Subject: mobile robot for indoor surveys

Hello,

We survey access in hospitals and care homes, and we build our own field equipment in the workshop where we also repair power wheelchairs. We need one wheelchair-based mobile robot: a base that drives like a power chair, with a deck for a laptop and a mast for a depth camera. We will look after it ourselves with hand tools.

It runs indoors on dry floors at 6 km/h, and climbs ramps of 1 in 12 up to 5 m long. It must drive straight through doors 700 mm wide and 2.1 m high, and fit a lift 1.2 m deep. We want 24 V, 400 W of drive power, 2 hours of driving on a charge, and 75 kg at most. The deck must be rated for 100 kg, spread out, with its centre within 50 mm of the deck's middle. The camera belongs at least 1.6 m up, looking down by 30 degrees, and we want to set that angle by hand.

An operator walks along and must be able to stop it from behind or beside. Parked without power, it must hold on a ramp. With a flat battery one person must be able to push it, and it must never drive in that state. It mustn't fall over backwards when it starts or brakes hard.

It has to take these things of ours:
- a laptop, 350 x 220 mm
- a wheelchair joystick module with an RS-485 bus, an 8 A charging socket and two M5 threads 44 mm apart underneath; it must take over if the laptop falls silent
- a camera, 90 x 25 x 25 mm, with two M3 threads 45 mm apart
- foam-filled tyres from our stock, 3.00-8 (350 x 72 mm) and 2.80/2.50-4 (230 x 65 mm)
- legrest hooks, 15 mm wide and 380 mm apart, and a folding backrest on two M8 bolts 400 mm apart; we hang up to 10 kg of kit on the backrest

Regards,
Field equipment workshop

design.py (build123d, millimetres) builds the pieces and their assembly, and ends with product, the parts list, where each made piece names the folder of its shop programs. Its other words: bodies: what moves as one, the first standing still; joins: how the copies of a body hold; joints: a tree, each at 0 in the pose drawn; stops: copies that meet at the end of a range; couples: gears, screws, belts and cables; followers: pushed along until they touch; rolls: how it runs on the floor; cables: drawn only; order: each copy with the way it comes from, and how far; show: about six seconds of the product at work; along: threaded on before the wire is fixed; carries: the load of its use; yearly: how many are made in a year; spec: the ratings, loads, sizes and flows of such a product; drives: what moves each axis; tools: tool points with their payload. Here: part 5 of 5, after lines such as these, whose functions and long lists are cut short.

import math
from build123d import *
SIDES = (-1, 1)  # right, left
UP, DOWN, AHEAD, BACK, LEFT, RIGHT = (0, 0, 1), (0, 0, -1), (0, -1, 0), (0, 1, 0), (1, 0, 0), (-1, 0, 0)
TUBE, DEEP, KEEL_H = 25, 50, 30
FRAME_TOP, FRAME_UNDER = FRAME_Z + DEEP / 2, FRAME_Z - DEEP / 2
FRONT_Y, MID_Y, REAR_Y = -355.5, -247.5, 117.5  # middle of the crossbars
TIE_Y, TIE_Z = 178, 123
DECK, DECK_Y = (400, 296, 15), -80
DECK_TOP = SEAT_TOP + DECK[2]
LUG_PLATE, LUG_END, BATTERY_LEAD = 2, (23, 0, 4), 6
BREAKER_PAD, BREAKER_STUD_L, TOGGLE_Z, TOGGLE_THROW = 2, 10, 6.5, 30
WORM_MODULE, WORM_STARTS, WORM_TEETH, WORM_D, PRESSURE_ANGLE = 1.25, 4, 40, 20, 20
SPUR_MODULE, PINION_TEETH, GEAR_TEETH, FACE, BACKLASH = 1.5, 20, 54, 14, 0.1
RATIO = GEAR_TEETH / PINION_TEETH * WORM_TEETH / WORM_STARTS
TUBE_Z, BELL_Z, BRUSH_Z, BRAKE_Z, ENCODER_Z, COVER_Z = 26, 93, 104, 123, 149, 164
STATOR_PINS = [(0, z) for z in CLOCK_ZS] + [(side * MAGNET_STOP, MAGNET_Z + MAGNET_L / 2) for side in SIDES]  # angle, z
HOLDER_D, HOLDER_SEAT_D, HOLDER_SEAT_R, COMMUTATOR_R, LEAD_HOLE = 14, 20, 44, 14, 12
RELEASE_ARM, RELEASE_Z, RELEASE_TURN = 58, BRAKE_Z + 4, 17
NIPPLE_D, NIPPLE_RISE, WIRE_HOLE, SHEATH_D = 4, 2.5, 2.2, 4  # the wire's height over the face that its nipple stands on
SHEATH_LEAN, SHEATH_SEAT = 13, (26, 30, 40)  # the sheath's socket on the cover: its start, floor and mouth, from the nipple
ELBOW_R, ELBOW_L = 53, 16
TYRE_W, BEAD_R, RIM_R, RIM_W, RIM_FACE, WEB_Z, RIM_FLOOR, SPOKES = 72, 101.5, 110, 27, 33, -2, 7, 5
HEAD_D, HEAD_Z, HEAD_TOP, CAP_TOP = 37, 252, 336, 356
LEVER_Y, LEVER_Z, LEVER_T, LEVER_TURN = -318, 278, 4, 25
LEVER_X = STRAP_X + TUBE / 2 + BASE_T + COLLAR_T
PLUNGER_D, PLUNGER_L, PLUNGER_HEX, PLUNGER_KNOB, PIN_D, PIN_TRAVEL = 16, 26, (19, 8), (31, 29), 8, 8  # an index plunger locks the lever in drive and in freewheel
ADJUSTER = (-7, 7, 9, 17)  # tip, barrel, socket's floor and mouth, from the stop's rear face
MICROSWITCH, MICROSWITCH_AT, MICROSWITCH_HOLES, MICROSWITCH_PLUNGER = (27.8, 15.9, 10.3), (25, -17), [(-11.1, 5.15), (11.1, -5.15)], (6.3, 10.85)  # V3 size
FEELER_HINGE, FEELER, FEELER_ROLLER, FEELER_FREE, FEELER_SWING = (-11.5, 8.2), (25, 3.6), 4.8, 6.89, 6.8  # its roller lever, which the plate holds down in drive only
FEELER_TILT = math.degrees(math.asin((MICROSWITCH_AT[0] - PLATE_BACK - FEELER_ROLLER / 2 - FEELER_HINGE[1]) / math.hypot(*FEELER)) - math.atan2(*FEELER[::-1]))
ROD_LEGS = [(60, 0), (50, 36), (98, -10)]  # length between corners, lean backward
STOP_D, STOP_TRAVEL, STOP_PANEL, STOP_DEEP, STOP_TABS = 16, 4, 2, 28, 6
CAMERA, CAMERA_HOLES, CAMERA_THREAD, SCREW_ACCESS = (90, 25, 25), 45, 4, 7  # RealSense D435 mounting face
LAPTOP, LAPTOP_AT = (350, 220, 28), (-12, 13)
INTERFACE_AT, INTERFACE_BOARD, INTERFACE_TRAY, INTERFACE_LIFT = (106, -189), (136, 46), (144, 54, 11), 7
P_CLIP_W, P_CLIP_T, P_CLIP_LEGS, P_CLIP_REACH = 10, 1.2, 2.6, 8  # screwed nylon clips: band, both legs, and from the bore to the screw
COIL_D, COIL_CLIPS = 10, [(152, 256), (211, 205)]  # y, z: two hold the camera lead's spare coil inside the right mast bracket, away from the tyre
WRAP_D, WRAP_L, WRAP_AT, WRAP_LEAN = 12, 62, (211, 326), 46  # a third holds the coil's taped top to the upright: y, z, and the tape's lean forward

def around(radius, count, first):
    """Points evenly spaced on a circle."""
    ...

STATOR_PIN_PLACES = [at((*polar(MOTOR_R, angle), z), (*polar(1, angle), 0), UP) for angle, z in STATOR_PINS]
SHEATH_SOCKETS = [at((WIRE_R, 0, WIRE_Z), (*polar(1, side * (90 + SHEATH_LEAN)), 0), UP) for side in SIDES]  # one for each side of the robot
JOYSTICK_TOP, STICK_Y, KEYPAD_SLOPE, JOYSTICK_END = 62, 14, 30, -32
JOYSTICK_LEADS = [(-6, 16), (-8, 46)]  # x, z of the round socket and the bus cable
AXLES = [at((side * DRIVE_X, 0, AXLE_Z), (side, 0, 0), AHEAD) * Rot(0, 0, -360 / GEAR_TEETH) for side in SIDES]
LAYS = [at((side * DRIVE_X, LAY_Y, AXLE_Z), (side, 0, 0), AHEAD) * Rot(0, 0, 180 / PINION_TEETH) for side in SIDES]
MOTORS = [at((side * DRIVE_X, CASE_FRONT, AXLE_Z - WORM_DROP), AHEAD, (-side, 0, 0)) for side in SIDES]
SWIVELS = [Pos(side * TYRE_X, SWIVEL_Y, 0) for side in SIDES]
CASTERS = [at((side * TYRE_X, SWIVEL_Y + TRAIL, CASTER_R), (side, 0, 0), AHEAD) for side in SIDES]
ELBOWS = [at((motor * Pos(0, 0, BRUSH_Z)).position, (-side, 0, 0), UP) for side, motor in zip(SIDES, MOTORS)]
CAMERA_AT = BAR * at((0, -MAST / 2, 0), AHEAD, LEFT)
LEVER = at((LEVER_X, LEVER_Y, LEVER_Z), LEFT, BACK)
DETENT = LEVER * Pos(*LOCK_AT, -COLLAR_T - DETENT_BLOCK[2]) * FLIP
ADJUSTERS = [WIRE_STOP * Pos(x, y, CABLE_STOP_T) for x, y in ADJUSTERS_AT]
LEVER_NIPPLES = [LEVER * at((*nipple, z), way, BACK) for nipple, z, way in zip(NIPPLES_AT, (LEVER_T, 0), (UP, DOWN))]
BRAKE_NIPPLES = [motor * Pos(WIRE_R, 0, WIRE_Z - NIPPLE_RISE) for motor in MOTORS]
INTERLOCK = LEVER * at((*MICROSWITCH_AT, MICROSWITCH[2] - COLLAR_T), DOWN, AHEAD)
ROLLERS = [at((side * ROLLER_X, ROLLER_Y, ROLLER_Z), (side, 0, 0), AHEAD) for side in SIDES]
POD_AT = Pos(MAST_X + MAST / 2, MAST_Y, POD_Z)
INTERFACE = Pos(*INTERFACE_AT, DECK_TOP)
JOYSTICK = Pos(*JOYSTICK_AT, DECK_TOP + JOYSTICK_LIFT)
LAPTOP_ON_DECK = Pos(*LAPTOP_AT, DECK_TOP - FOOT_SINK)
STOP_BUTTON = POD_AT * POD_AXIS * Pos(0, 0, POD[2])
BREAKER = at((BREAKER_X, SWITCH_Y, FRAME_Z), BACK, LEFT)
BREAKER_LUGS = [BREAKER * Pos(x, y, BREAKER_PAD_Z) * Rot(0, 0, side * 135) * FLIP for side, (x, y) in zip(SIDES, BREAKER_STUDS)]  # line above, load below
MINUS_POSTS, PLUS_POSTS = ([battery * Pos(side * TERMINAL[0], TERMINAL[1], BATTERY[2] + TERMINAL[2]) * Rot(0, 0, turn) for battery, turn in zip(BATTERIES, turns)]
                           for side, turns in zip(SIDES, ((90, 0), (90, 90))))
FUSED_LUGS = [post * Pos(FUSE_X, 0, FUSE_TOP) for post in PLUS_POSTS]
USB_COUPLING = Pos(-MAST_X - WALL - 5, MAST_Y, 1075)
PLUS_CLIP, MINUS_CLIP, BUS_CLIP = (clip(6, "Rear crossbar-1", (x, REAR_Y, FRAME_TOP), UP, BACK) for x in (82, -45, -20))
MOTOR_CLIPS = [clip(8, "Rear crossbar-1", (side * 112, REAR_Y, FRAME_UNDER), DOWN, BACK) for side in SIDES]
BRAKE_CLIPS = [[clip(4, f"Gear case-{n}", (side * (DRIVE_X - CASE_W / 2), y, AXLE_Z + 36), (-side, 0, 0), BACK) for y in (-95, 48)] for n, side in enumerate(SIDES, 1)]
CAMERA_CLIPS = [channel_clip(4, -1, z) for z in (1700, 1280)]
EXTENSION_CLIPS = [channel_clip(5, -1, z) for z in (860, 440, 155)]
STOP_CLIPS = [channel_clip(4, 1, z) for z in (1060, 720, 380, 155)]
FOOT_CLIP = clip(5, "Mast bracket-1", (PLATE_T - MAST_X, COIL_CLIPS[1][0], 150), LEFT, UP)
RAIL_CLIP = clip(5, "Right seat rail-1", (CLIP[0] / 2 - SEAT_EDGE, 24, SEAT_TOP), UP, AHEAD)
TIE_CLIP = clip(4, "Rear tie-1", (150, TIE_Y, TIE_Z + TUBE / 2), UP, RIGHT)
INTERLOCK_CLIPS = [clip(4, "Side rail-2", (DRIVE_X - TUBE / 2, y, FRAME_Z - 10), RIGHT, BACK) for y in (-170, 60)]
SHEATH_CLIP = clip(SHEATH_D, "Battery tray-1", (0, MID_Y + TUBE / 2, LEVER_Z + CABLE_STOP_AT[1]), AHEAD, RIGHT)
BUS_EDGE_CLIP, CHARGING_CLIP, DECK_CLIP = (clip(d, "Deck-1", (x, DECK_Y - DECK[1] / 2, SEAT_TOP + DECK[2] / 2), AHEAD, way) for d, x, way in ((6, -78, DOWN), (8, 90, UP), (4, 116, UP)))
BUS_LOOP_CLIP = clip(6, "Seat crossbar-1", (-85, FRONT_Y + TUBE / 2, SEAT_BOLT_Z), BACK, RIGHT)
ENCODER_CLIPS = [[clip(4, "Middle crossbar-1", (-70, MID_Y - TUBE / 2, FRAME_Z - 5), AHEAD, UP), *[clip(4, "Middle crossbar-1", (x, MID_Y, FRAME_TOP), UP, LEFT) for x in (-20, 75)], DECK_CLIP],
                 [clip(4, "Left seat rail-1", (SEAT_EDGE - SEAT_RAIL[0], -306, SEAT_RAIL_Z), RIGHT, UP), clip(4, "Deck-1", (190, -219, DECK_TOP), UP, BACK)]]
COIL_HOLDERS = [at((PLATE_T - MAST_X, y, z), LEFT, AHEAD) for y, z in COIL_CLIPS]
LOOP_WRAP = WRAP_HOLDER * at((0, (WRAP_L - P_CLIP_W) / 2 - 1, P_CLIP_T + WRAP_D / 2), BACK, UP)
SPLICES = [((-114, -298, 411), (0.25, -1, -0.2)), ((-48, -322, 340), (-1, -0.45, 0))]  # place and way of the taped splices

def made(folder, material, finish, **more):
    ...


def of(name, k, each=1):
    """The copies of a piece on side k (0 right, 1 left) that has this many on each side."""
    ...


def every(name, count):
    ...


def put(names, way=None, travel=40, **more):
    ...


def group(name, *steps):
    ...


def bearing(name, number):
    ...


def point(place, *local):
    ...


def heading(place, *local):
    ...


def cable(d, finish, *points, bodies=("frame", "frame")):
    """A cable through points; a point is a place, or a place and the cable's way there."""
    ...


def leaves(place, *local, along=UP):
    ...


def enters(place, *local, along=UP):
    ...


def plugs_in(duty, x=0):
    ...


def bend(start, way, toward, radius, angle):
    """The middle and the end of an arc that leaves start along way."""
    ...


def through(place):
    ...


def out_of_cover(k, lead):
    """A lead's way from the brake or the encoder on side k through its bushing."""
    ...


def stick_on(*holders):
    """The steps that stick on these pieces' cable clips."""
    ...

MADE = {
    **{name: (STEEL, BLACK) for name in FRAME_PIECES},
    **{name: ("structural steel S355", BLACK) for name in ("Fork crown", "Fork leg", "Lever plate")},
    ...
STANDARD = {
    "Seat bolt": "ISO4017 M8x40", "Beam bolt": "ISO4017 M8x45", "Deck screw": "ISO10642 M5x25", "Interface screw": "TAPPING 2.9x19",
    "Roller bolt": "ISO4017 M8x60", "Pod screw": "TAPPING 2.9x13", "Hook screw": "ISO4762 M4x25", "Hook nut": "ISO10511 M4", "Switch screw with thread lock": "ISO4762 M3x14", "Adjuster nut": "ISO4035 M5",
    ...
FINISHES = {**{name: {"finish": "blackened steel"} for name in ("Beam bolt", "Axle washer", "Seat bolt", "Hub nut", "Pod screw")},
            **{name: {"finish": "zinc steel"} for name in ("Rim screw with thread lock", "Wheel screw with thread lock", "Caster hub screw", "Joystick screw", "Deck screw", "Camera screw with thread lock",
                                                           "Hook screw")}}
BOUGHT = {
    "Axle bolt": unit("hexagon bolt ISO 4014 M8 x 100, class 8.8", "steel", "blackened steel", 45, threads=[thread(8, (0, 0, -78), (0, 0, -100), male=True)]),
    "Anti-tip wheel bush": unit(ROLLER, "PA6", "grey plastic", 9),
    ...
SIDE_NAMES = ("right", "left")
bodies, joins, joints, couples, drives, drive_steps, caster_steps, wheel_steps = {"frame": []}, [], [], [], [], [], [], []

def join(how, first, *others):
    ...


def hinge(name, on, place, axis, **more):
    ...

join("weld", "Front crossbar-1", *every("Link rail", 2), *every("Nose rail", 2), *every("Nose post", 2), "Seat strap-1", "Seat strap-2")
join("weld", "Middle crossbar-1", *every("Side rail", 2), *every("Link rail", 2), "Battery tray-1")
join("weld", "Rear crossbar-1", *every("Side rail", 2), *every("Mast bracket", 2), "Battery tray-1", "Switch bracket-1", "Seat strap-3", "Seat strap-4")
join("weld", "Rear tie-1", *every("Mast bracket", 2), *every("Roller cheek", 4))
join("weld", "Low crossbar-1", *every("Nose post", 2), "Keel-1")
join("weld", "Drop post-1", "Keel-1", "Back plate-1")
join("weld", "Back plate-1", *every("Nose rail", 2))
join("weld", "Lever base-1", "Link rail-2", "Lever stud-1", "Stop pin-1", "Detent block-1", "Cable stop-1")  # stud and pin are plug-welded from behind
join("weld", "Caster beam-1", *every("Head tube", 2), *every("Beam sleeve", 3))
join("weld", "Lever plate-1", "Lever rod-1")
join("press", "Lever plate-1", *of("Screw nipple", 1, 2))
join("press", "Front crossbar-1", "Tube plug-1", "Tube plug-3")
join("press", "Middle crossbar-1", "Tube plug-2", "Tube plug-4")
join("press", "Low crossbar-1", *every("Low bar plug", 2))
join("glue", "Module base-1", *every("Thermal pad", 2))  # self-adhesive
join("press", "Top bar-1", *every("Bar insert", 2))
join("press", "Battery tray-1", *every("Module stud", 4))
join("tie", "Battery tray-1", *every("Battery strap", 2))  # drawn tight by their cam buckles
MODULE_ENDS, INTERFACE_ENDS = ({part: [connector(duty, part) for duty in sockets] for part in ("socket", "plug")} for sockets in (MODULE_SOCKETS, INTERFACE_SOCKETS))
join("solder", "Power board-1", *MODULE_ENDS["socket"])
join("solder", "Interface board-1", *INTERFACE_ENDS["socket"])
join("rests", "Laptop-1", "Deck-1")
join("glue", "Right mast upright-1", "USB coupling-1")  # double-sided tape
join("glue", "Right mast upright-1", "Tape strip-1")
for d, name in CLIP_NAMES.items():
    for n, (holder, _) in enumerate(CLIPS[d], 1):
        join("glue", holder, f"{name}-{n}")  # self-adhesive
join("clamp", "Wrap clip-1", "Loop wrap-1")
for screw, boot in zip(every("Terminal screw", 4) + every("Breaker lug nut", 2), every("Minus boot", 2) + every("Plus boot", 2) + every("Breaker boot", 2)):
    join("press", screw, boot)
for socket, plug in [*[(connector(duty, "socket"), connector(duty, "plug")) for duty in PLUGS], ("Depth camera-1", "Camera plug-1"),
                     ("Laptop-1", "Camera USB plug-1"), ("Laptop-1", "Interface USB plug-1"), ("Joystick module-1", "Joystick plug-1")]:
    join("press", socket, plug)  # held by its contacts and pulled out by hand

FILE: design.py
for k, (side, name) in enumerate(zip(SIDES, SIDE_NAMES)):
    n, out, inward = k + 1, (side, 0, 0), (-side, 0, 0)
    outer, inner = 2 * k + 1, 2 * k + 2  # of the pieces that come in twos on each side
    one = lambda *pieces: [f"{piece}-{n}" for piece in pieces]
    wheel, layshaft, rotor, swivel, caster, release, roller = (f"{name} {what}" for what in ("wheel", "layshaft", "rotor", "swivel", "caster wheel", "brake release", "anti-tip wheel"))
    bodies[wheel] = [*one("Output shaft", "Output gear", "Gear key", "Seal sleeve", "Hub key", "Wheel hub", "Hub washer", "Hub nut", "Outer rim", "Inner rim", "Drive tyre"),
                     *of("Output bearing inner", k, 2), *of("Rim screw with thread lock", k, SPOKES), *of("Wheel screw with thread lock", k, SPOKES)]
    bodies[layshaft] = [*one("Layshaft", "Worm wheel", "Worm wheel key", "Layshaft spacer"), *of("Layshaft bearing inner", k, 2)]
    bodies[rotor] = [*one("Worm shaft", "Worm", "Worm pin", "Worm bearing inner", "Worm tail bearing inner", "Coupling spider", "Motor shaft", "Motor armature", "Brake disc", "Encoder disc"),
                     *of("Coupling hub", k, 2), *of("Motor bearing inner", k, 2)]
    bodies[swivel] = [*one("Fork crown", "Caster stem", "Stem spacer", "Stem washer", "Stem nut", "Axle bolt", "Axle nut", "Hub spacer"), *of("Fork leg", k, 2), *of("Swivel bearing inner", k, 2),
                      *of("Caster bearing inner", k, 2), *of("Axle spacer", k, 2), *of("Axle washer", k, 2)]
    bodies[caster] = [*one("Caster tyre"), *of("Caster hub", k, 2), *of("Caster bearing outer", k, 2), *of("Caster hub screw", k, 4), *of("Caster hub nut", k, 4)]
    bodies[release] = one("Brake release arm", "Screw nipple")
    bodies[roller] = one("Anti-tip wheel bush", "Anti-tip wheel centre", "Anti-tip wheel tread")
    hinge(roller, "frame", ROLLERS[k], LEFT)
    hinge(wheel, "frame", AXLES[k], LEFT)
    hinge(layshaft, "frame", LAYS[k], LEFT)
    hinge(rotor, "frame", MOTORS[k], AHEAD)
    hinge(swivel, "frame", SWIVELS[k] * Pos(0, 0, HEAD_Z), UP)
    hinge(caster, swivel, CASTERS[k], LEFT)
    hinge(release, "frame", MOTORS[k] * Pos(0, 0, RELEASE_Z), (0, side, 0), range=[0, RELEASE_TURN])
    couples += [{"follows": layshaft, "drive": wheel, "ratio": -GEAR_TEETH / PINION_TEETH, "between": one("Layshaft", "Output gear")},
                {"follows": rotor, "drive": layshaft, "ratio": WORM_TEETH / WORM_STARTS, "between": one("Worm", "Worm wheel")},
                {"follows": release, "drive": "freewheel lever", "ratio": RELEASE_TURN / LEVER_TURN, "cable": True}]  # the wire only pulls, and the brake's springs bring it back
    drives.append({"joint": wheel, "by": [f"Stator magnet-{outer}", f"Motor armature-{n}"], "rated": 15, "peak": 45, "speed": round(2500 * 6 / RATIO), "brake": True})  # 0.76 and 2.3 N m, geared at 73%

    join("weld", f"Side rail-{n}", *one("Motor plate"))
    join("weld", f"Gusset-{n}", *one("Nose rail", "Nose post"))
    join("press", f"{name.title()} seat rail-1", *one("Rail plug"))
    join("weld", f"{name.title()} seat rail-1", *every("Seat crossbar", 2), *one("Legrest sleeve", "Side ring", "Socket post", "Backrest lug"))
    join("weld", "Seat crossbar-1", *one("Legrest sleeve"))
    join("weld", *one("Seat crossbar"), *of("Seat sleeve", k, 2))
    join("press", *one("Brake release arm", "Screw nipple"))
    join("weld", *one("Fork crown", "Caster stem"), *of("Fork leg", k, 2))
    join("glue", *one("Socket post", "Legrest socket"))
    join("glue", f"Motor tube-{n}", *of("Stator magnet", k, 2))
    join("press", f"Head tube-{n}", *of("Swivel bearing outer", k, 2))
    join("snap", *one("Caster cap", "Head tube"))
    join("press", f"Gear case-{n}", *one("Worm seal", "Worm plug", "Output seal", "Output plug"), *of("Layshaft plug", k, 2))
    join("press", f"Output shaft-{n}", *of("Output bearing inner", k, 2), *one("Seal sleeve"))
    join("press", f"Layshaft-{n}", *of("Layshaft bearing inner", k, 2))
    join("press", f"Worm shaft-{n}", *one("Worm pin", "Worm bearing inner", "Worm tail bearing inner"), f"Coupling hub-{inner}")
    join("press", *one("Worm pin", "Worm"))
    join("press", f"Motor tube-{n}", *of("Stator pin", k, len(STATOR_PINS)))
    join("press", f"Motor shaft-{n}", *one("Motor armature", "Encoder disc"), *of("Motor bearing inner", k, 2), f"Coupling hub-{outer}")
    join("snap", f"Brake cover-{n}", *of("Lead bushing", k, 2))
    join("press", f"End bell-{n}", *of("Brush holder", k, 2), *one("Cable elbow"))
    for half in (outer, inner):
        join("press", f"Caster hub-{half}", f"Caster bearing outer-{half}")

    low, high = (outer, inner) if side < 0 else (inner, outer)  # the brush under and over the motor
    drive_steps += [
        group(f"{name} worm", put(one("Worm shaft")), put(one("Worm"), AHEAD, 90), put(one("Worm pin"), inward, 20), put(bearing("Worm bearing", n), AHEAD, 40)),
        group(f"{name} pinion", put(one("Layshaft")), put(one("Worm wheel key"), heading(LAYS[k], 1, 0, 0), 10), put(bearing("Layshaft bearing", outer), out, 20)),
        group(f"{name} shaft", put(one("Output shaft")), put(one("Gear key"), heading(AXLES[k], 1, 0, 0), 10), put(bearing("Output bearing", inner), inward, 20)),
        group(f"{name} armature", put(one("Motor shaft")), put(one("Motor armature"), AHEAD, 130), put(bearing("Motor bearing", outer), BACK, 25),
              put(bearing("Motor bearing", inner), AHEAD, 50), put(f"Coupling hub-{outer}", BACK, 10)),
        group(f"{name} stator", put(one("Motor tube")), *[put(pin, heading(MOTORS[k] * place, 0, 0, 1), 12) for pin, place in zip(of("Stator pin", k, len(STATOR_PINS)), STATOR_PIN_PLACES)],
              put(of("Stator magnet", k, 2), AHEAD, 60)),
        group(f"{name} bell", put(one("End bell")), put(f"Brush holder-{low}", DOWN), put(f"Brush holder-{high}", UP),
              put(one("Cable elbow"), inward, 20)),  # the leads are joined to the holders while the bell is open
        group(f"{name} motor", put(one("Motor flange")), put(f"@{name} armature", AHEAD, 35), put(f"@{name} stator", AHEAD, 140), put(f"@{name} bell", AHEAD, 75),
              put(of("Tie screw", k, 2), AHEAD, 110),
              *[put(f"{piece}-{number}", way) for number, way in ((low, DOWN), (high, UP)) for piece in ("Carbon brush", "Brush cap")],
              put(one("Brake body", "Brake disc", "Brake release arm"), AHEAD), put(of("Brake screw", k, 3), AHEAD),
              put(one("Encoder", "Encoder disc"), AHEAD, 15), put(of("Encoder screw", k, 2), AHEAD, 20), put(one("Brake cover"), AHEAD, 45),
              put(of("Brake cover screw", k, 2), AHEAD, 25), put(of("Lead bushing", k, 2), AHEAD, 10), put(one("Screw nipple"), AHEAD, 10)),
        group(f"{name} drive", put(one("Gear case")), put(f"@{name} worm", AHEAD, 180), put(f"Worm circlip-{outer}", AHEAD, 30), put(bearing("Worm tail bearing", n), BACK, 25),
              put(one("Worm shim"), BACK, 15), put(f"Worm circlip-{inner}", BACK, 15), put(one("Worm plug"), BACK, 15), put(one("Worm seal"), AHEAD, 30),
              put(one("Output gear"), UP, 95), put(f"@{name} shaft", inward, 165), put(bearing("Output bearing", outer), out, 90), put(one("Seal sleeve"), out, 75),
              put(one("Worm wheel"), UP, 80), put(f"@{name} pinion", out, 95), put(one("Layshaft spacer"), inward, 45), put(bearing("Layshaft bearing", inner), inward, 25),
              put([f"Layshaft circlip-{outer}", f"Output circlip-{outer}"], out, 75), put([f"Layshaft circlip-{inner}", f"Output circlip-{inner}"], inward, 15),
              put([f"Layshaft plug-{outer}", f"Output seal-{n}"], out, 75), put([f"Layshaft plug-{inner}", f"Output plug-{n}"], inward, 15),
              put(one("Gear lid"), UP), put(of("Lid screw with thread lock", k, 6), UP),  # the grease and the flange sealant under the lid are left out
              put(f"Coupling hub-{inner}", AHEAD), put(one("Coupling spider"), AHEAD), put(f"@{name} motor", AHEAD, 30), put(of("Flange screw", k, 4), AHEAD, 25), *stick_on(f"Gear case-{n}")),
        put(f"@{name} drive", DOWN, 120), put(of("Mount screw with thread lock", k, 4), UP, 80)]
    caster_steps += [
        put(bearing("Swivel bearing", outer), DOWN, 15), put(one("Stem spacer"), UP, 80), put(bearing("Swivel bearing", inner), UP, 15),
        group(f"{name} fork", put(one("Fork crown")), put(of("Fork leg", k, 2), DOWN), put(one("Caster stem"), UP, 10)),
        group(f"{name} caster wheel", put(f"Caster hub-{inner}"), put(one("Caster tyre"), out, 60), put(f"Caster hub-{outer}", out, 35), put(of("Caster hub screw", k, 4), out, 55),
              put(of("Caster hub nut", k, 4), inward, 25), put(bearing("Caster bearing", inner), inward, 15), put(one("Hub spacer"), out, 55), put(bearing("Caster bearing", outer), out, 15)),
        put(f"@{name} fork", DOWN, 110), put(one("Stem washer"), UP, 25), put(one("Stem nut"), UP, 20), put(one("Caster cap"), UP, 25), put(f"@{name} caster wheel", DOWN, 140),
        put(of("Axle spacer", k, 2), DOWN, 130), put(f"Axle washer-{outer}", out, 10), put(one("Axle bolt"), out, 105), put(f"Axle washer-{inner}", inward, 20),
        put(one("Axle nut"), inward, 15)]
    wheel_steps += [
        put(one("Hub key"), heading(AXLES[k], 1, 0, 0), 10), put(one("Wheel hub"), out, 60), put(one("Hub washer"), out, 25), put(one("Hub nut"), out, 25),
        group(f"{name} wheel", put(one("Inner rim")), put(one("Drive tyre"), out, 70), put(one("Outer rim"), out, 45), put(of("Rim screw with thread lock", k, SPOKES), out, 50)),
        put(f"@{name} wheel", out, 60), put(of("Wheel screw with thread lock", k, SPOKES), out, 50),
        group(roller, put(bodies[roller]), put(one("Roller sleeve"), out, 45)), put(f"@{roller}", BACK, 60), put(one("Roller bolt"), out, 65),
        put(one("Roller nut"), inward, 20)]

bodies["freewheel lever"] = ["Lever plate-1", "Lever rod-1", "Lever knob-1", *of("Screw nipple", 1, 2)]
bodies["freewheel switch"] = ["Freewheel switch lever-1"]
bodies["freewheel lock"] = ["Index plunger pin-1"]
bodies["main switch"] = ["Breaker toggle-1"]
bodies["stop button"] = ["Stop button head-1"]
hinge("freewheel lever", "frame", LEVER, RIGHT, range=[0, LEVER_TURN], after={"freewheel lock": PIN_TRAVEL}, holds_by=["Index plunger pin-1", "Lever plate-1"])
hinge("freewheel switch", "frame", INTERLOCK * Pos(*FEELER_HINGE, MICROSWITCH[2] / 2), heading(INTERLOCK, 0, 0, -1), range=[FEELER_TILT - FEELER_FREE, FEELER_TILT - FEELER_FREE + FEELER_SWING])
hinge("main switch", "frame", BREAKER * Pos(0, 0, TOGGLE_Z), RIGHT, range=[0, TOGGLE_THROW], holds_by=["Circuit breaker-1", "Breaker toggle-1"])  # up is on
joints.append({"name": "freewheel lock", "type": "slide", "on": "frame", "moves": "freewheel lock", "at": list(DETENT.position), "axis": list(RIGHT), "range": [0, PIN_TRAVEL]})
joints.append({"name": "stop button", "type": "slide", "on": "frame", "moves": "stop button", "at": list(STOP_BUTTON.position), "axis": list(heading(STOP_BUTTON, 0, 0, -1)), "range": [0, STOP_TRAVEL],
               "holds_by": ["Stop button body-1", "Stop button head-1"]})

battery_steps = []  # each post is covered before the next is touched, and the pack's minus comes last
for n in (1, 2):
    battery_steps += [put(name, UP) for name in (f"Fuse holder-{n}", f"Terminal screw-{n + 2}", f"Battery fuse-{n}", f"Battery lug-{n + 2}", f"Fuse nut-{n}", f"Plus boot-{n}")]
for n in (2, 1):
    battery_steps += [put(f"{name}-{n}", UP) for name in ("Battery lug", "Terminal screw", "Minus boot")]

order = [
    put("Front crossbar-1"), put(every("Link rail", 2), BACK), put("Middle crossbar-1", BACK), put(every("Side rail", 2), BACK), put("Rear crossbar-1", BACK), put(every("Mast bracket", 2), BACK, 60),
    put("Rear tie-1", DOWN), put(every("Roller cheek", 4), BACK), put(every("Nose rail", 2), AHEAD), put("Back plate-1", AHEAD), put(every("Nose post", 2), DOWN), put("Low crossbar-1", DOWN),
    put("Gusset-1", RIGHT), put("Gusset-2", LEFT), put("Keel-1", AHEAD), put("Drop post-1", AHEAD), put(every("Motor plate", 2), DOWN),
    put(every("Seat strap", 4), UP, 60),
    group("lever base", put("Lever base-1"), put(["Lever stud-1", "Stop pin-1"], LEFT), put("Detent block-1", UP), put("Cable stop-1", DOWN)), put("@lever base", LEFT),
    group("tray", put("Battery tray-1"), put(every("Module stud", 4), AHEAD, 20)), put("@tray", DOWN, 60), put("Switch bracket-1", BACK),
    put([*of("Tube plug", 0, 2), "Low bar plug-1"], RIGHT), put([*of("Tube plug", 1, 2), "Low bar plug-2"], LEFT),
    *stick_on("Middle crossbar-1", "Rear crossbar-1", "Side rail-2", "Rear tie-1", "Battery tray-1", "Mast bracket-1"),
    group("beam", put("Caster beam-1"), put("Head tube-1", RIGHT), put("Head tube-2", LEFT), put(every("Beam sleeve", 3), AHEAD)),
    put("@beam", UP, 70), put("Front plate-1", AHEAD), put(every("Beam bolt", 3), AHEAD, 50),
    group("lever", put("Lever plate-1"), put("Lever rod-1", LEFT), put("Screw nipple-3", LEFT, 10), put("Screw nipple-4", RIGHT, 10)),
    put("@lever", LEFT, 35), put("Wave washer-1", LEFT, 20), put("Lever washer-1", LEFT, 20), put("Lever nut-1", LEFT, 20),
    put(["Index plunger body-1", "Index plunger pin-1"], RIGHT),
    put(["Freewheel switch body-1", "Freewheel switch lever-1"], LEFT, 20), put(every("Switch screw with thread lock", 2), LEFT, 20),
    *[group(f"adjuster {n}", put(f"Cable adjuster-{n}"), put(f"Adjuster nut-{n}", AHEAD, 10)) for n in (1, 2)], put("@adjuster 1", BACK, 10), put("@adjuster 2", BACK, 10),
    put("Lever knob-1", (0, math.sin(math.radians(ROD_LEGS[-1][1])), math.cos(math.radians(ROD_LEGS[-1][1]))), 15),
    *drive_steps, *caster_steps,
    put(["Circuit breaker-1", "Breaker toggle-1"], path=[[0, -27, 0], [0, 0, 60]]), put("Breaker nut-1", BACK), put(every("Breaker lug", 2), AHEAD, 12), put(every("Breaker lug nut", 2), AHEAD, 12),
    put(every("Breaker boot", 2), AHEAD, 14), put(every("Battery", 2), UP, 220), put(every("Battery strap", 2), in_place="tied"), *battery_steps,
    group("power board", put("Power board-1"), put(MODULE_ENDS["socket"], BACK)),
    group("module", put("Module base-1"), put(every("Thermal pad", 2), BACK), put("@power board", BACK), put(every("Board screw", 8), BACK), put("Module cover-1", BACK),
          put(every("Module cover screw", 2), BACK)),
    put("@module", path=[[0, 30, 0], [0, 0, 8.5], [0, 90, 0]]), put(every("Module nut", 4), BACK), put(MODULE_ENDS["plug"], BACK),
    group("interface board", put("Interface board-1"), put(INTERFACE_ENDS["socket"], UP)),
    group("seat", put("Seat crossbar-1"), put("Right seat rail-1", RIGHT), put("Left seat rail-1", LEFT), put("Seat crossbar-2", DOWN), put(every("Seat sleeve", 4), BACK),
          put(every("Legrest sleeve", 2), AHEAD),
          put("Side ring-1", RIGHT), put("Side ring-2", LEFT), put(every("Socket post", 2) + every("Backrest lug", 2), UP), put(every("Legrest socket", 2), UP), put(every("Rail plug", 2), BACK),
          put("Deck-1", UP), put(every("Deck screw", 4), UP, 50), put(every("Deck nut", 4), DOWN), put("Interface tray-1", UP), put("@interface board", UP),
          put(every("Interface screw", 4), UP), put(INTERFACE_ENDS["plug"], UP), put(every("Joystick post", 2), UP), put("Joystick module-1", UP),
          put(every("Joystick washer", 2), DOWN), put(every("Joystick screw", 2), DOWN, 60), put("Joystick plug-1", AHEAD), *stick_on("Right seat rail-1", "Left seat rail-1", "Seat crossbar-1", "Deck-1")),
    put("@seat", UP, 230), put(of("Seat bolt", 0, 2), AHEAD, 45), put(of("Seat nut", 0, 2), BACK, 15),
    put(every("Seat shim", 2), UP, 25), put(of("Seat bolt", 1, 2), BACK, 45),
    *[put(name, path=[[0, -15, 0], [0, 0, -20], [side * 150, 0, 0]]) for side, name in zip(SIDES, of("Seat nut", 1, 2))],
    put("Laptop-1", path=[[0, 0, 3], [0, 250, 0]]), put("Camera USB plug-1", RIGHT, 15), put("Interface USB plug-1", LEFT, 15),
    group("stop", put("Stop pod-1"), put(["Stop button body-1", "Stop button head-1"], heading(STOP_BUTTON, 0, 0, 1), 15),
          put("Stop button nut-1", heading(STOP_BUTTON, 0, 0, -1), 85), put("Stop button contacts-1", heading(STOP_BUTTON, 0, 0, -1), 85)),
    group("mast", put("Top bar-1"), put("Bar insert-1", RIGHT), put("Bar insert-2", LEFT), put(["Depth camera-1", "Camera window-1"], heading(CAMERA_AT, 0, 0, 1)),
          put(every("Camera screw with thread lock", 2), heading(CAMERA_AT, 0, 0, -1)), put("Camera plug-1", RIGHT, 10), put("Right mast upright-1", RIGHT), put("Left mast upright-1", LEFT),
          put("Mast washer-5", RIGHT), put("Mast washer-6", LEFT), put("Tilt spacer-1", RIGHT), put("Tilt spacer-2", LEFT), put("Tilt lever-1", RIGHT, 60), put("Tilt lever-2", LEFT, 60), put(["USB coupling-1", "Hook screw-1"], RIGHT),
          *stick_on("Right mast upright-1", "Left mast upright-1"), put("Hook screw-2", LEFT), put("Hook nut-1", LEFT), put("Hook nut-2", RIGHT), put("Tape strip-1", (1, -1, 0), 15), put("@stop", LEFT), put(every("Pod screw", 2), RIGHT, 20)),
    put("@mast", BACK), put(of("Mast washer", 0, 2), RIGHT), put(of("Mast washer", 1, 2), LEFT),
    put(of("Mast screw", 0, 2), RIGHT), put(of("Mast screw", 1, 2), LEFT), put(of("Mast nut", 0, 2), LEFT, 20), put(of("Mast nut", 1, 2), RIGHT, 20),
    put("Wrap clip-1", LEFT, 15), put([*every("Tape wrap", 2), "Loop wrap-1"], in_place="wound"), put(every("Coil clip", 2), LEFT, 15), put(every("Clip washer", 3), LEFT, 15),
    put([*every("Coil clip screw", 2), "Wrap clip screw-1"], LEFT, 15), put("Wrap clip nut-1", RIGHT), *wheel_steps]

# Supply rails
#   24 V, 21 A rated and 66 A for seconds: two batteries in series, a 50 A fuse on each plus post, 6 mm2 leads, main switch, XT90 plug, main relay for 80 A DC on the power board.
#     The main switch is a 35 A breaker with a toggle. Every 24 V rail lies behind it: switched off, the batteries feed nothing and the brakes hold. It is on for charging.
#   24 V, 0.8 A, behind a 1.5 A fuse and a diode: the regulators, and through the safety loop the relay's coil and both brakes.
#   24 V behind a 10 A fuse: the joystick module, and from its socket a lithium charger of 29.2 V and 8 A, which fills the batteries in 6 hours.
#   12 V, 0.1 A: regulator on the power board, for the gate drivers. 5 V, 0.05 A: regulator behind it, for its controller.
#   5 V, 0.5 A: the laptop's USB, for the interface board and the encoders; a second port feeds the camera. The laptop has its own battery.
# Loads and inputs
#   Motors, 10.5 A rated and 33 A peak: one H-bridge each on the power board, XT60 plug, 2 x 2.5 mm2 cable, brush leads.
#   Brakes, 0.3 A: one low-side switch each on the power board, 4 mm cable.
#   Safety loop: the stop button and the freewheel switch in series, 4 mm cables. Either opens it, and so does a broken lead. Gates then shut both bridges at once, the relay drops
#     without load and the brakes' coils go dead, whatever the controller does. The switch opens within 3 degrees of the lever, before the brakes lift: it can't be driven in freewheel.
#   Joystick module: 24 V and RS-485 bus from the power board, JST VH plug, 6 mm cable with 2 x 1 mm2. Its stick's two signals and their ground go to the interface board's relay.
#     Without USB power, or when the laptop falls silent, that relay falls back to the stick, whose middle stops the chair.
#   Charging socket: while no charger is in, a lead takes its inhibit line to the interface board, as a second way to stop the chair.
#   Encoders: inputs of the interface board, 4 mm cables. Interface board and camera: USB to the laptop.
SHEATH, RED, BLUE = "black rubber", "#c0281e plastic", "#1f74d0 plastic"
STICK_LEAD = (JOYSTICK_LEADS[1][0], JOYSTICK_END - 17, JOYSTICK_LEADS[1][1])
INTERLOCK_END = (LEVER_X + LEVER_T / 2, MID_Y - TUBE / 2, FRAME_UNDER - 9)  # where the switch's two cores leave their cable
STRANDS, COIL_R, COIL_Z = around(2.8, 3, 120)[::-1], 18, P_CLIP_T + COIL_D / 2  # the camera lead's three passes through its tape and the coil's rear clip
coil = []
for turn, (x, y) in enumerate(STRANDS):
    foot, top = (leaves(LOOP_WRAP, x, y, end * WRAP_L / 2) for end in SIDES)
    rise, fall = bend(foot[0], -Vector(foot[1]), heading(LOOP_WRAP, 0, -1, 0), COIL_R + 3 + y, 50)[1]
    coil += [enters(COIL_HOLDERS[1], -0.9 * y, 0, COIL_Z + 0.9 * x, along=BACK), (rise, -Vector(fall)), foot, top]
    if turn < 2:
        coil += [*bend(*top, heading(LOOP_WRAP, 0.9 - 0.7 * turn, -1, 0), COIL_R, 150), ((-190 - 9 * turn, 163 - 6 * turn, 305), (-0.1, 0, -1)),
                 leaves(COIL_HOLDERS[0], 5 * turn - 2.5, 0, COIL_Z, along=BACK), ((-202, 155 - 5 * turn, 200), DOWN), ((-202, 182, 173 - 5 * turn), BACK)]
cables = [
    cable(BATTERY_LEAD, SHEATH, leaves(FUSED_LUGS[0], *LUG_END, along=LEFT), ((76, -135, 296), BACK), (35, -80, 286), enters(MINUS_POSTS[1], *LUG_END, along=LEFT)),  # series link
    cable(BATTERY_LEAD, RED, leaves(FUSED_LUGS[1], *LUG_END, along=LEFT), ((78, 30, 296), BACK), through(PLUS_CLIP), ((86, 148, 319), (0.5, 1, 0.5)), ((104, 165, 324), (1, 0.4, -0.2)),
          enters(BREAKER_LUGS[0], *LUG_END, along=LEFT)),
    cable(BATTERY_LEAD, RED, leaves(BREAKER_LUGS[1], *LUG_END, along=LEFT), ((113, 171, 237), (-1, 0.3, -0.9)), (80, 190, 226), (35, 193, 230), plugs_in("battery", -5.5)),
    cable(BATTERY_LEAD, SHEATH, leaves(MINUS_POSTS[0], *LUG_END, along=LEFT), ((-80, -165, 282), BACK), ((-97, -50, 282), BACK), (-72, 45, 296), through(MINUS_CLIP), (-42, 180, 285),
          (-18, 186, 238), plugs_in("battery", 5.5)),
    cable(4, SHEATH, leaves(STOP_BUTTON, -4.4, 6.6, -STOP_DEEP - STOP_TABS, along=DOWN), point(POD_AT, 12, 6, 0), (point(POD_AT, 5, 4, -22), DOWN), *map(through, STOP_CLIPS),
          ((235, 235, 117), DOWN), ((215, 225, 94), (-1, -0.7, 0)), ((198, 206, 116), (-0.2, -0.5, 1)), ((184, 189, 139), (-1, -0.8, 0.5)), through(TIE_CLIP),
          ((108, TIE_Y, 150), RIGHT), (50, 176, 151), plugs_in("stop")),
    cable(1.5, RED, leaves(INTERLOCK, -9, -MICROSWITCH[1] / 2 - 8, MICROSWITCH[2] / 2, along=AHEAD), ((INTERLOCK_END[0], -270, 260), DOWN), (INTERLOCK_END, BACK)),
    cable(1.5, SHEATH, leaves(INTERLOCK, MICROSWITCH[0] / 2 + 6, -1.75, MICROSWITCH[2] / 2, along=AHEAD), (INTERLOCK_END, BACK)),
    cable(4, SHEATH, (INTERLOCK_END, BACK), ((144, -228, 246), BACK), *map(through, INTERLOCK_CLIPS), ((138, 118, 244), BACK), (118, 172, 200), (60, 178, 168), plugs_in("freewheel")),
    cable(6, SHEATH, leaves(JOYSTICK, *STICK_LEAD, along=AHEAD), (-99, -275, 426), ((-36, -283, 395), (1, 0.1, -0.6)), ((-9, -297, 354), (-0.3, -0.7, -1)), SPLICES[1], through(BUS_LOOP_CLIP),
          (-122, -316, 344), (-160, -280, 360), (-135, -246, 384), (-95, -235, 385), through(BUS_EDGE_CLIP), (-72, -215, 324), (-50, -150, 314), (-25, 0, 313), through(BUS_CLIP),
          ((-24, 166, 268), DOWN), ((-22, 164, 186), DOWN), plugs_in("bus")),  # joystick bus
    cable(7, SHEATH, leaves(JOYSTICK, JOYSTICK_LEADS[0][0], JOYSTICK_END - 62, JOYSTICK_LEADS[0][1], along=AHEAD), SPLICES[0], ((-109, -313, 407), (0.4, -1, -0.3)), (-70, -336, 382),
          (-10, -316, 341), (38, -274, 323), ((82, -240, 330), (0.7, 0.5, 1)), through(CHARGING_CLIP), ((94, -230, 412), (0.8, 0.6, 1)), ((122, -212, 420), (1, 0.7, -0.4)),
          plugs_in("inhibit")),  # charging socket
    cable(3, "#8d86a8 plastic", leaves(JOYSTICK, 15, JOYSTICK_END, 44, along=AHEAD), (-70, -232, 425), (-10, -215, 380), (40, -240, 385), (85, -205, 402), (125, -180, 404),
          plugs_in("stick")),  # stick signals
    cable(3.5, SHEATH, leaves(LAPTOP_ON_DECK, LAPTOP[0] / 2 + 30, -80, 13, along=LEFT), ((216, -95, 386), AHEAD), (170, -138, 390), (70, -142, 384), ((12, -166, 380), AHEAD),
          enters(INTERFACE, -INTERFACE_BOARD[0] / 2, 0, 14.5, along=RIGHT)),  # USB to the interface board
    cable(4, SHEATH, leaves(CAMERA_AT, -CAMERA[0] / 2 - 24, 0, 11, along=RIGHT), (-112, 198, 1838), (-160, 206, 1859), ((-208, 234, 1863), RIGHT), ((-234, 235.5, 1836), DOWN),
          *map(through, CAMERA_CLIPS), enters(USB_COUPLING, 0, 0, 32)),
    cable(5, BLUE, leaves(USB_COUPLING, 0, 0, -32, along=DOWN), *map(through, EXTENSION_CLIPS), ((-236, 235, 116), DOWN), ((-216, 224, 92), (1, -0.6, 0)), ((-197, 210, 112), UP),
          through(FOOT_CLIP), *coil, ((-212, 138, 374), (-0.2, -1, -0.2)), (-218, 89, 357), through(RAIL_CLIP), ((-221, 4, 363), (-1, -0.8, 0.7)), ((-234, -13, 374), (0, -1, 0.2)),
          enters(LAPTOP_ON_DECK, -LAPTOP[0] / 2 - 30, -42, 13, along=RIGHT)),  # extension: down the channel, under the mast's foot, and with its spare length in two turns
    cable(4, SHEATH, *out_of_cover(0, 1), (-132, -303, 172), (-88, -284, 225), through(ENCODER_CLIPS[0][0]), (-60, -260, 308), *map(through, ENCODER_CLIPS[0][1:]),
          ((119, -230, 388), (0.3, 0.2, 1)), ((144, -211, 409), (1, 0.8, -0.3)), plugs_in("right encoder")),  # right encoder
    cable(4, SHEATH, *out_of_cover(1, 0), (160, -318, 180), (168, -345, 240), (168, -350, 280), (169, -334, 304), (171, -312, 318), through(ENCODER_CLIPS[1][0]), (177, -288, 368),
          through(ENCODER_CLIPS[1][1]), ((194, -187, 394), (-0.1, 0.4, 1)), ((174, -179, 412), (-1, 0.2, 0)), plugs_in("left encoder")),  # left encoder
]

for k, (side, name) in enumerate(zip(SIDES, SIDE_NAMES)):
    motor, socket, start = MOTORS[k], MOTORS[k] * SHEATH_SOCKETS[1 - k], point(ADJUSTERS[k], 0, 0, ADJUSTER[3])
    mouth, reach = enters(socket, 0, 0, SHEATH_SEAT[2]), point(BRAKE_NIPPLES[k], 0, 0, NIPPLE_RISE)[1] - start[1]
    if side < 0:  # across the tray's front, and down
        radius = (start[2] - mouth[0][2]) / (1 + math.sin(math.radians(SHEATH_LEAN)))
        top = (mouth[0][0] + radius * math.cos(math.radians(SHEATH_LEAN)), *mouth[0][1:2], start[2])
        bends = [*bend(start, BACK, RIGHT, reach, 90), through(SHEATH_CLIP), (top, RIGHT), bend(top, RIGHT, DOWN, radius, 90 + SHEATH_LEAN)[0]]
    else:  # straight down
        bends = bend(start, BACK, (mouth[0][0] - start[0], 0, mouth[0][2] - start[2]), reach, 90)
    sheath = [leaves(ADJUSTERS[k], 0, 0, ADJUSTER[2]), (start, BACK), *bends, mouth, enters(socket, 0, 0, SHEATH_SEAT[1])]  # no bend is under R40
    cables += [
        cable(8, SHEATH, leaves(ELBOWS[k], ELBOW_L, 0, ELBOW_R, along=LEFT), ((side * 114, -212, 185), UP), ((side * 112, -165, 228), BACK), through(MOTOR_CLIPS[k]),
              (side * 108, 152, 242), ((side * 82, 178, 230), (-side, 0, 0)), plugs_in(f"{name} motor")),
        cable(4, SHEATH, *out_of_cover(k, k), (side * 128, -299, 142), (side * 104, -275, 170),
              ((side * 106, -230, 200), BACK), *map(through, BRAKE_CLIPS[k]), ((side * 108, 110, 205), BACK),
              (side * 100, 150, 172), (side * 70, 156, 154), plugs_in(f"{name} brake")),  # brake
        *[cable(3, finish, leaves(motor, 32, way * 2, BRUSH_Z, along=RIGHT), point(motor, 19, way * 13, BRUSH_Z), enters(motor, HOLDER_D / 2, way * 22, BRUSH_Z, along=LEFT))
          for way, finish in zip(SIDES, (RED, SHEATH))],  # brush leads
        cable(1.5, "steel", (point(LEVER_NIPPLES[k], 0, 0, NIPPLE_RISE), BACK), leaves(ADJUSTERS[k], 0, 0, ADJUSTER[0]), *sheath, (point(BRAKE_NIPPLES[k], 0, 0, NIPPLE_RISE), DOWN),
              bodies=("freewheel lever", f"{name} brake release")),  # Bowden wire
        cable(SHEATH_D, SHEATH, *sheath)]  # and its sheath, from socket to socket

product = {
    "name": "Wheelchair-based mobile robot with camera mast",
    "yearly": 1,
    "pieces": {**{name: made(name.lower().replace(" ", "_"), *how) for name, how in MADE.items()},
               **{name: {"bought": size, **FINISHES.get(name, {})} for name, size in STANDARD.items()}, **BOUGHT},
    "bodies": bodies,
    "joins": joins,
    "joints": joints,
    "stops": [{"joint": "freewheel lever", "at": angle, "between": ["Lever plate-1", "Stop pin-1"]} for angle in (0, LEVER_TURN)],
    "couples": couples,
    "followers": [{"joint": "freewheel switch", "between": ["Freewheel switch lever-1", "Lever plate-1"], "toward": -1}],
    "drives": drives,
    "rolls": {"along": list(AHEAD), "wheels": [[f"{name} {what}", f"{tyre}-{k + 1}"] for k, name in enumerate(SIDE_NAMES) for what, tyre in (("wheel", "Drive tyre"), ("caster wheel", "Caster tyre"))]},
    "tools": [{"on": "Deck-1", "at": [0, DECK_Y, DECK_TOP], "payload_kg": 100}],
    "carries": [{"on": ["Deck-1"], "newtons": 1000}],
    "cables": cables,
    "order": order,
    "show": [{"move": {"roll": 600}, "seconds": 1.8}, {"move": {"right swivel": 180, "left swivel": 180}, "seconds": 0.6}, {"move": {"roll": 0}, "seconds": 1.8},
             {"move": {"right swivel": 0, "left swivel": 0, "freewheel lock": PIN_TRAVEL}, "seconds": 0.6}, {"move": {"freewheel lever": LEVER_TURN}, "seconds": 0.5},
             {"move": {"freewheel lever": 0}, "seconds": 0.4}, {"move": {"freewheel lock": 0}, "seconds": 0.3}],
    "spec": {"grams": 75000, "volts": 24, "watts": 400, "run_hours": 2},
}
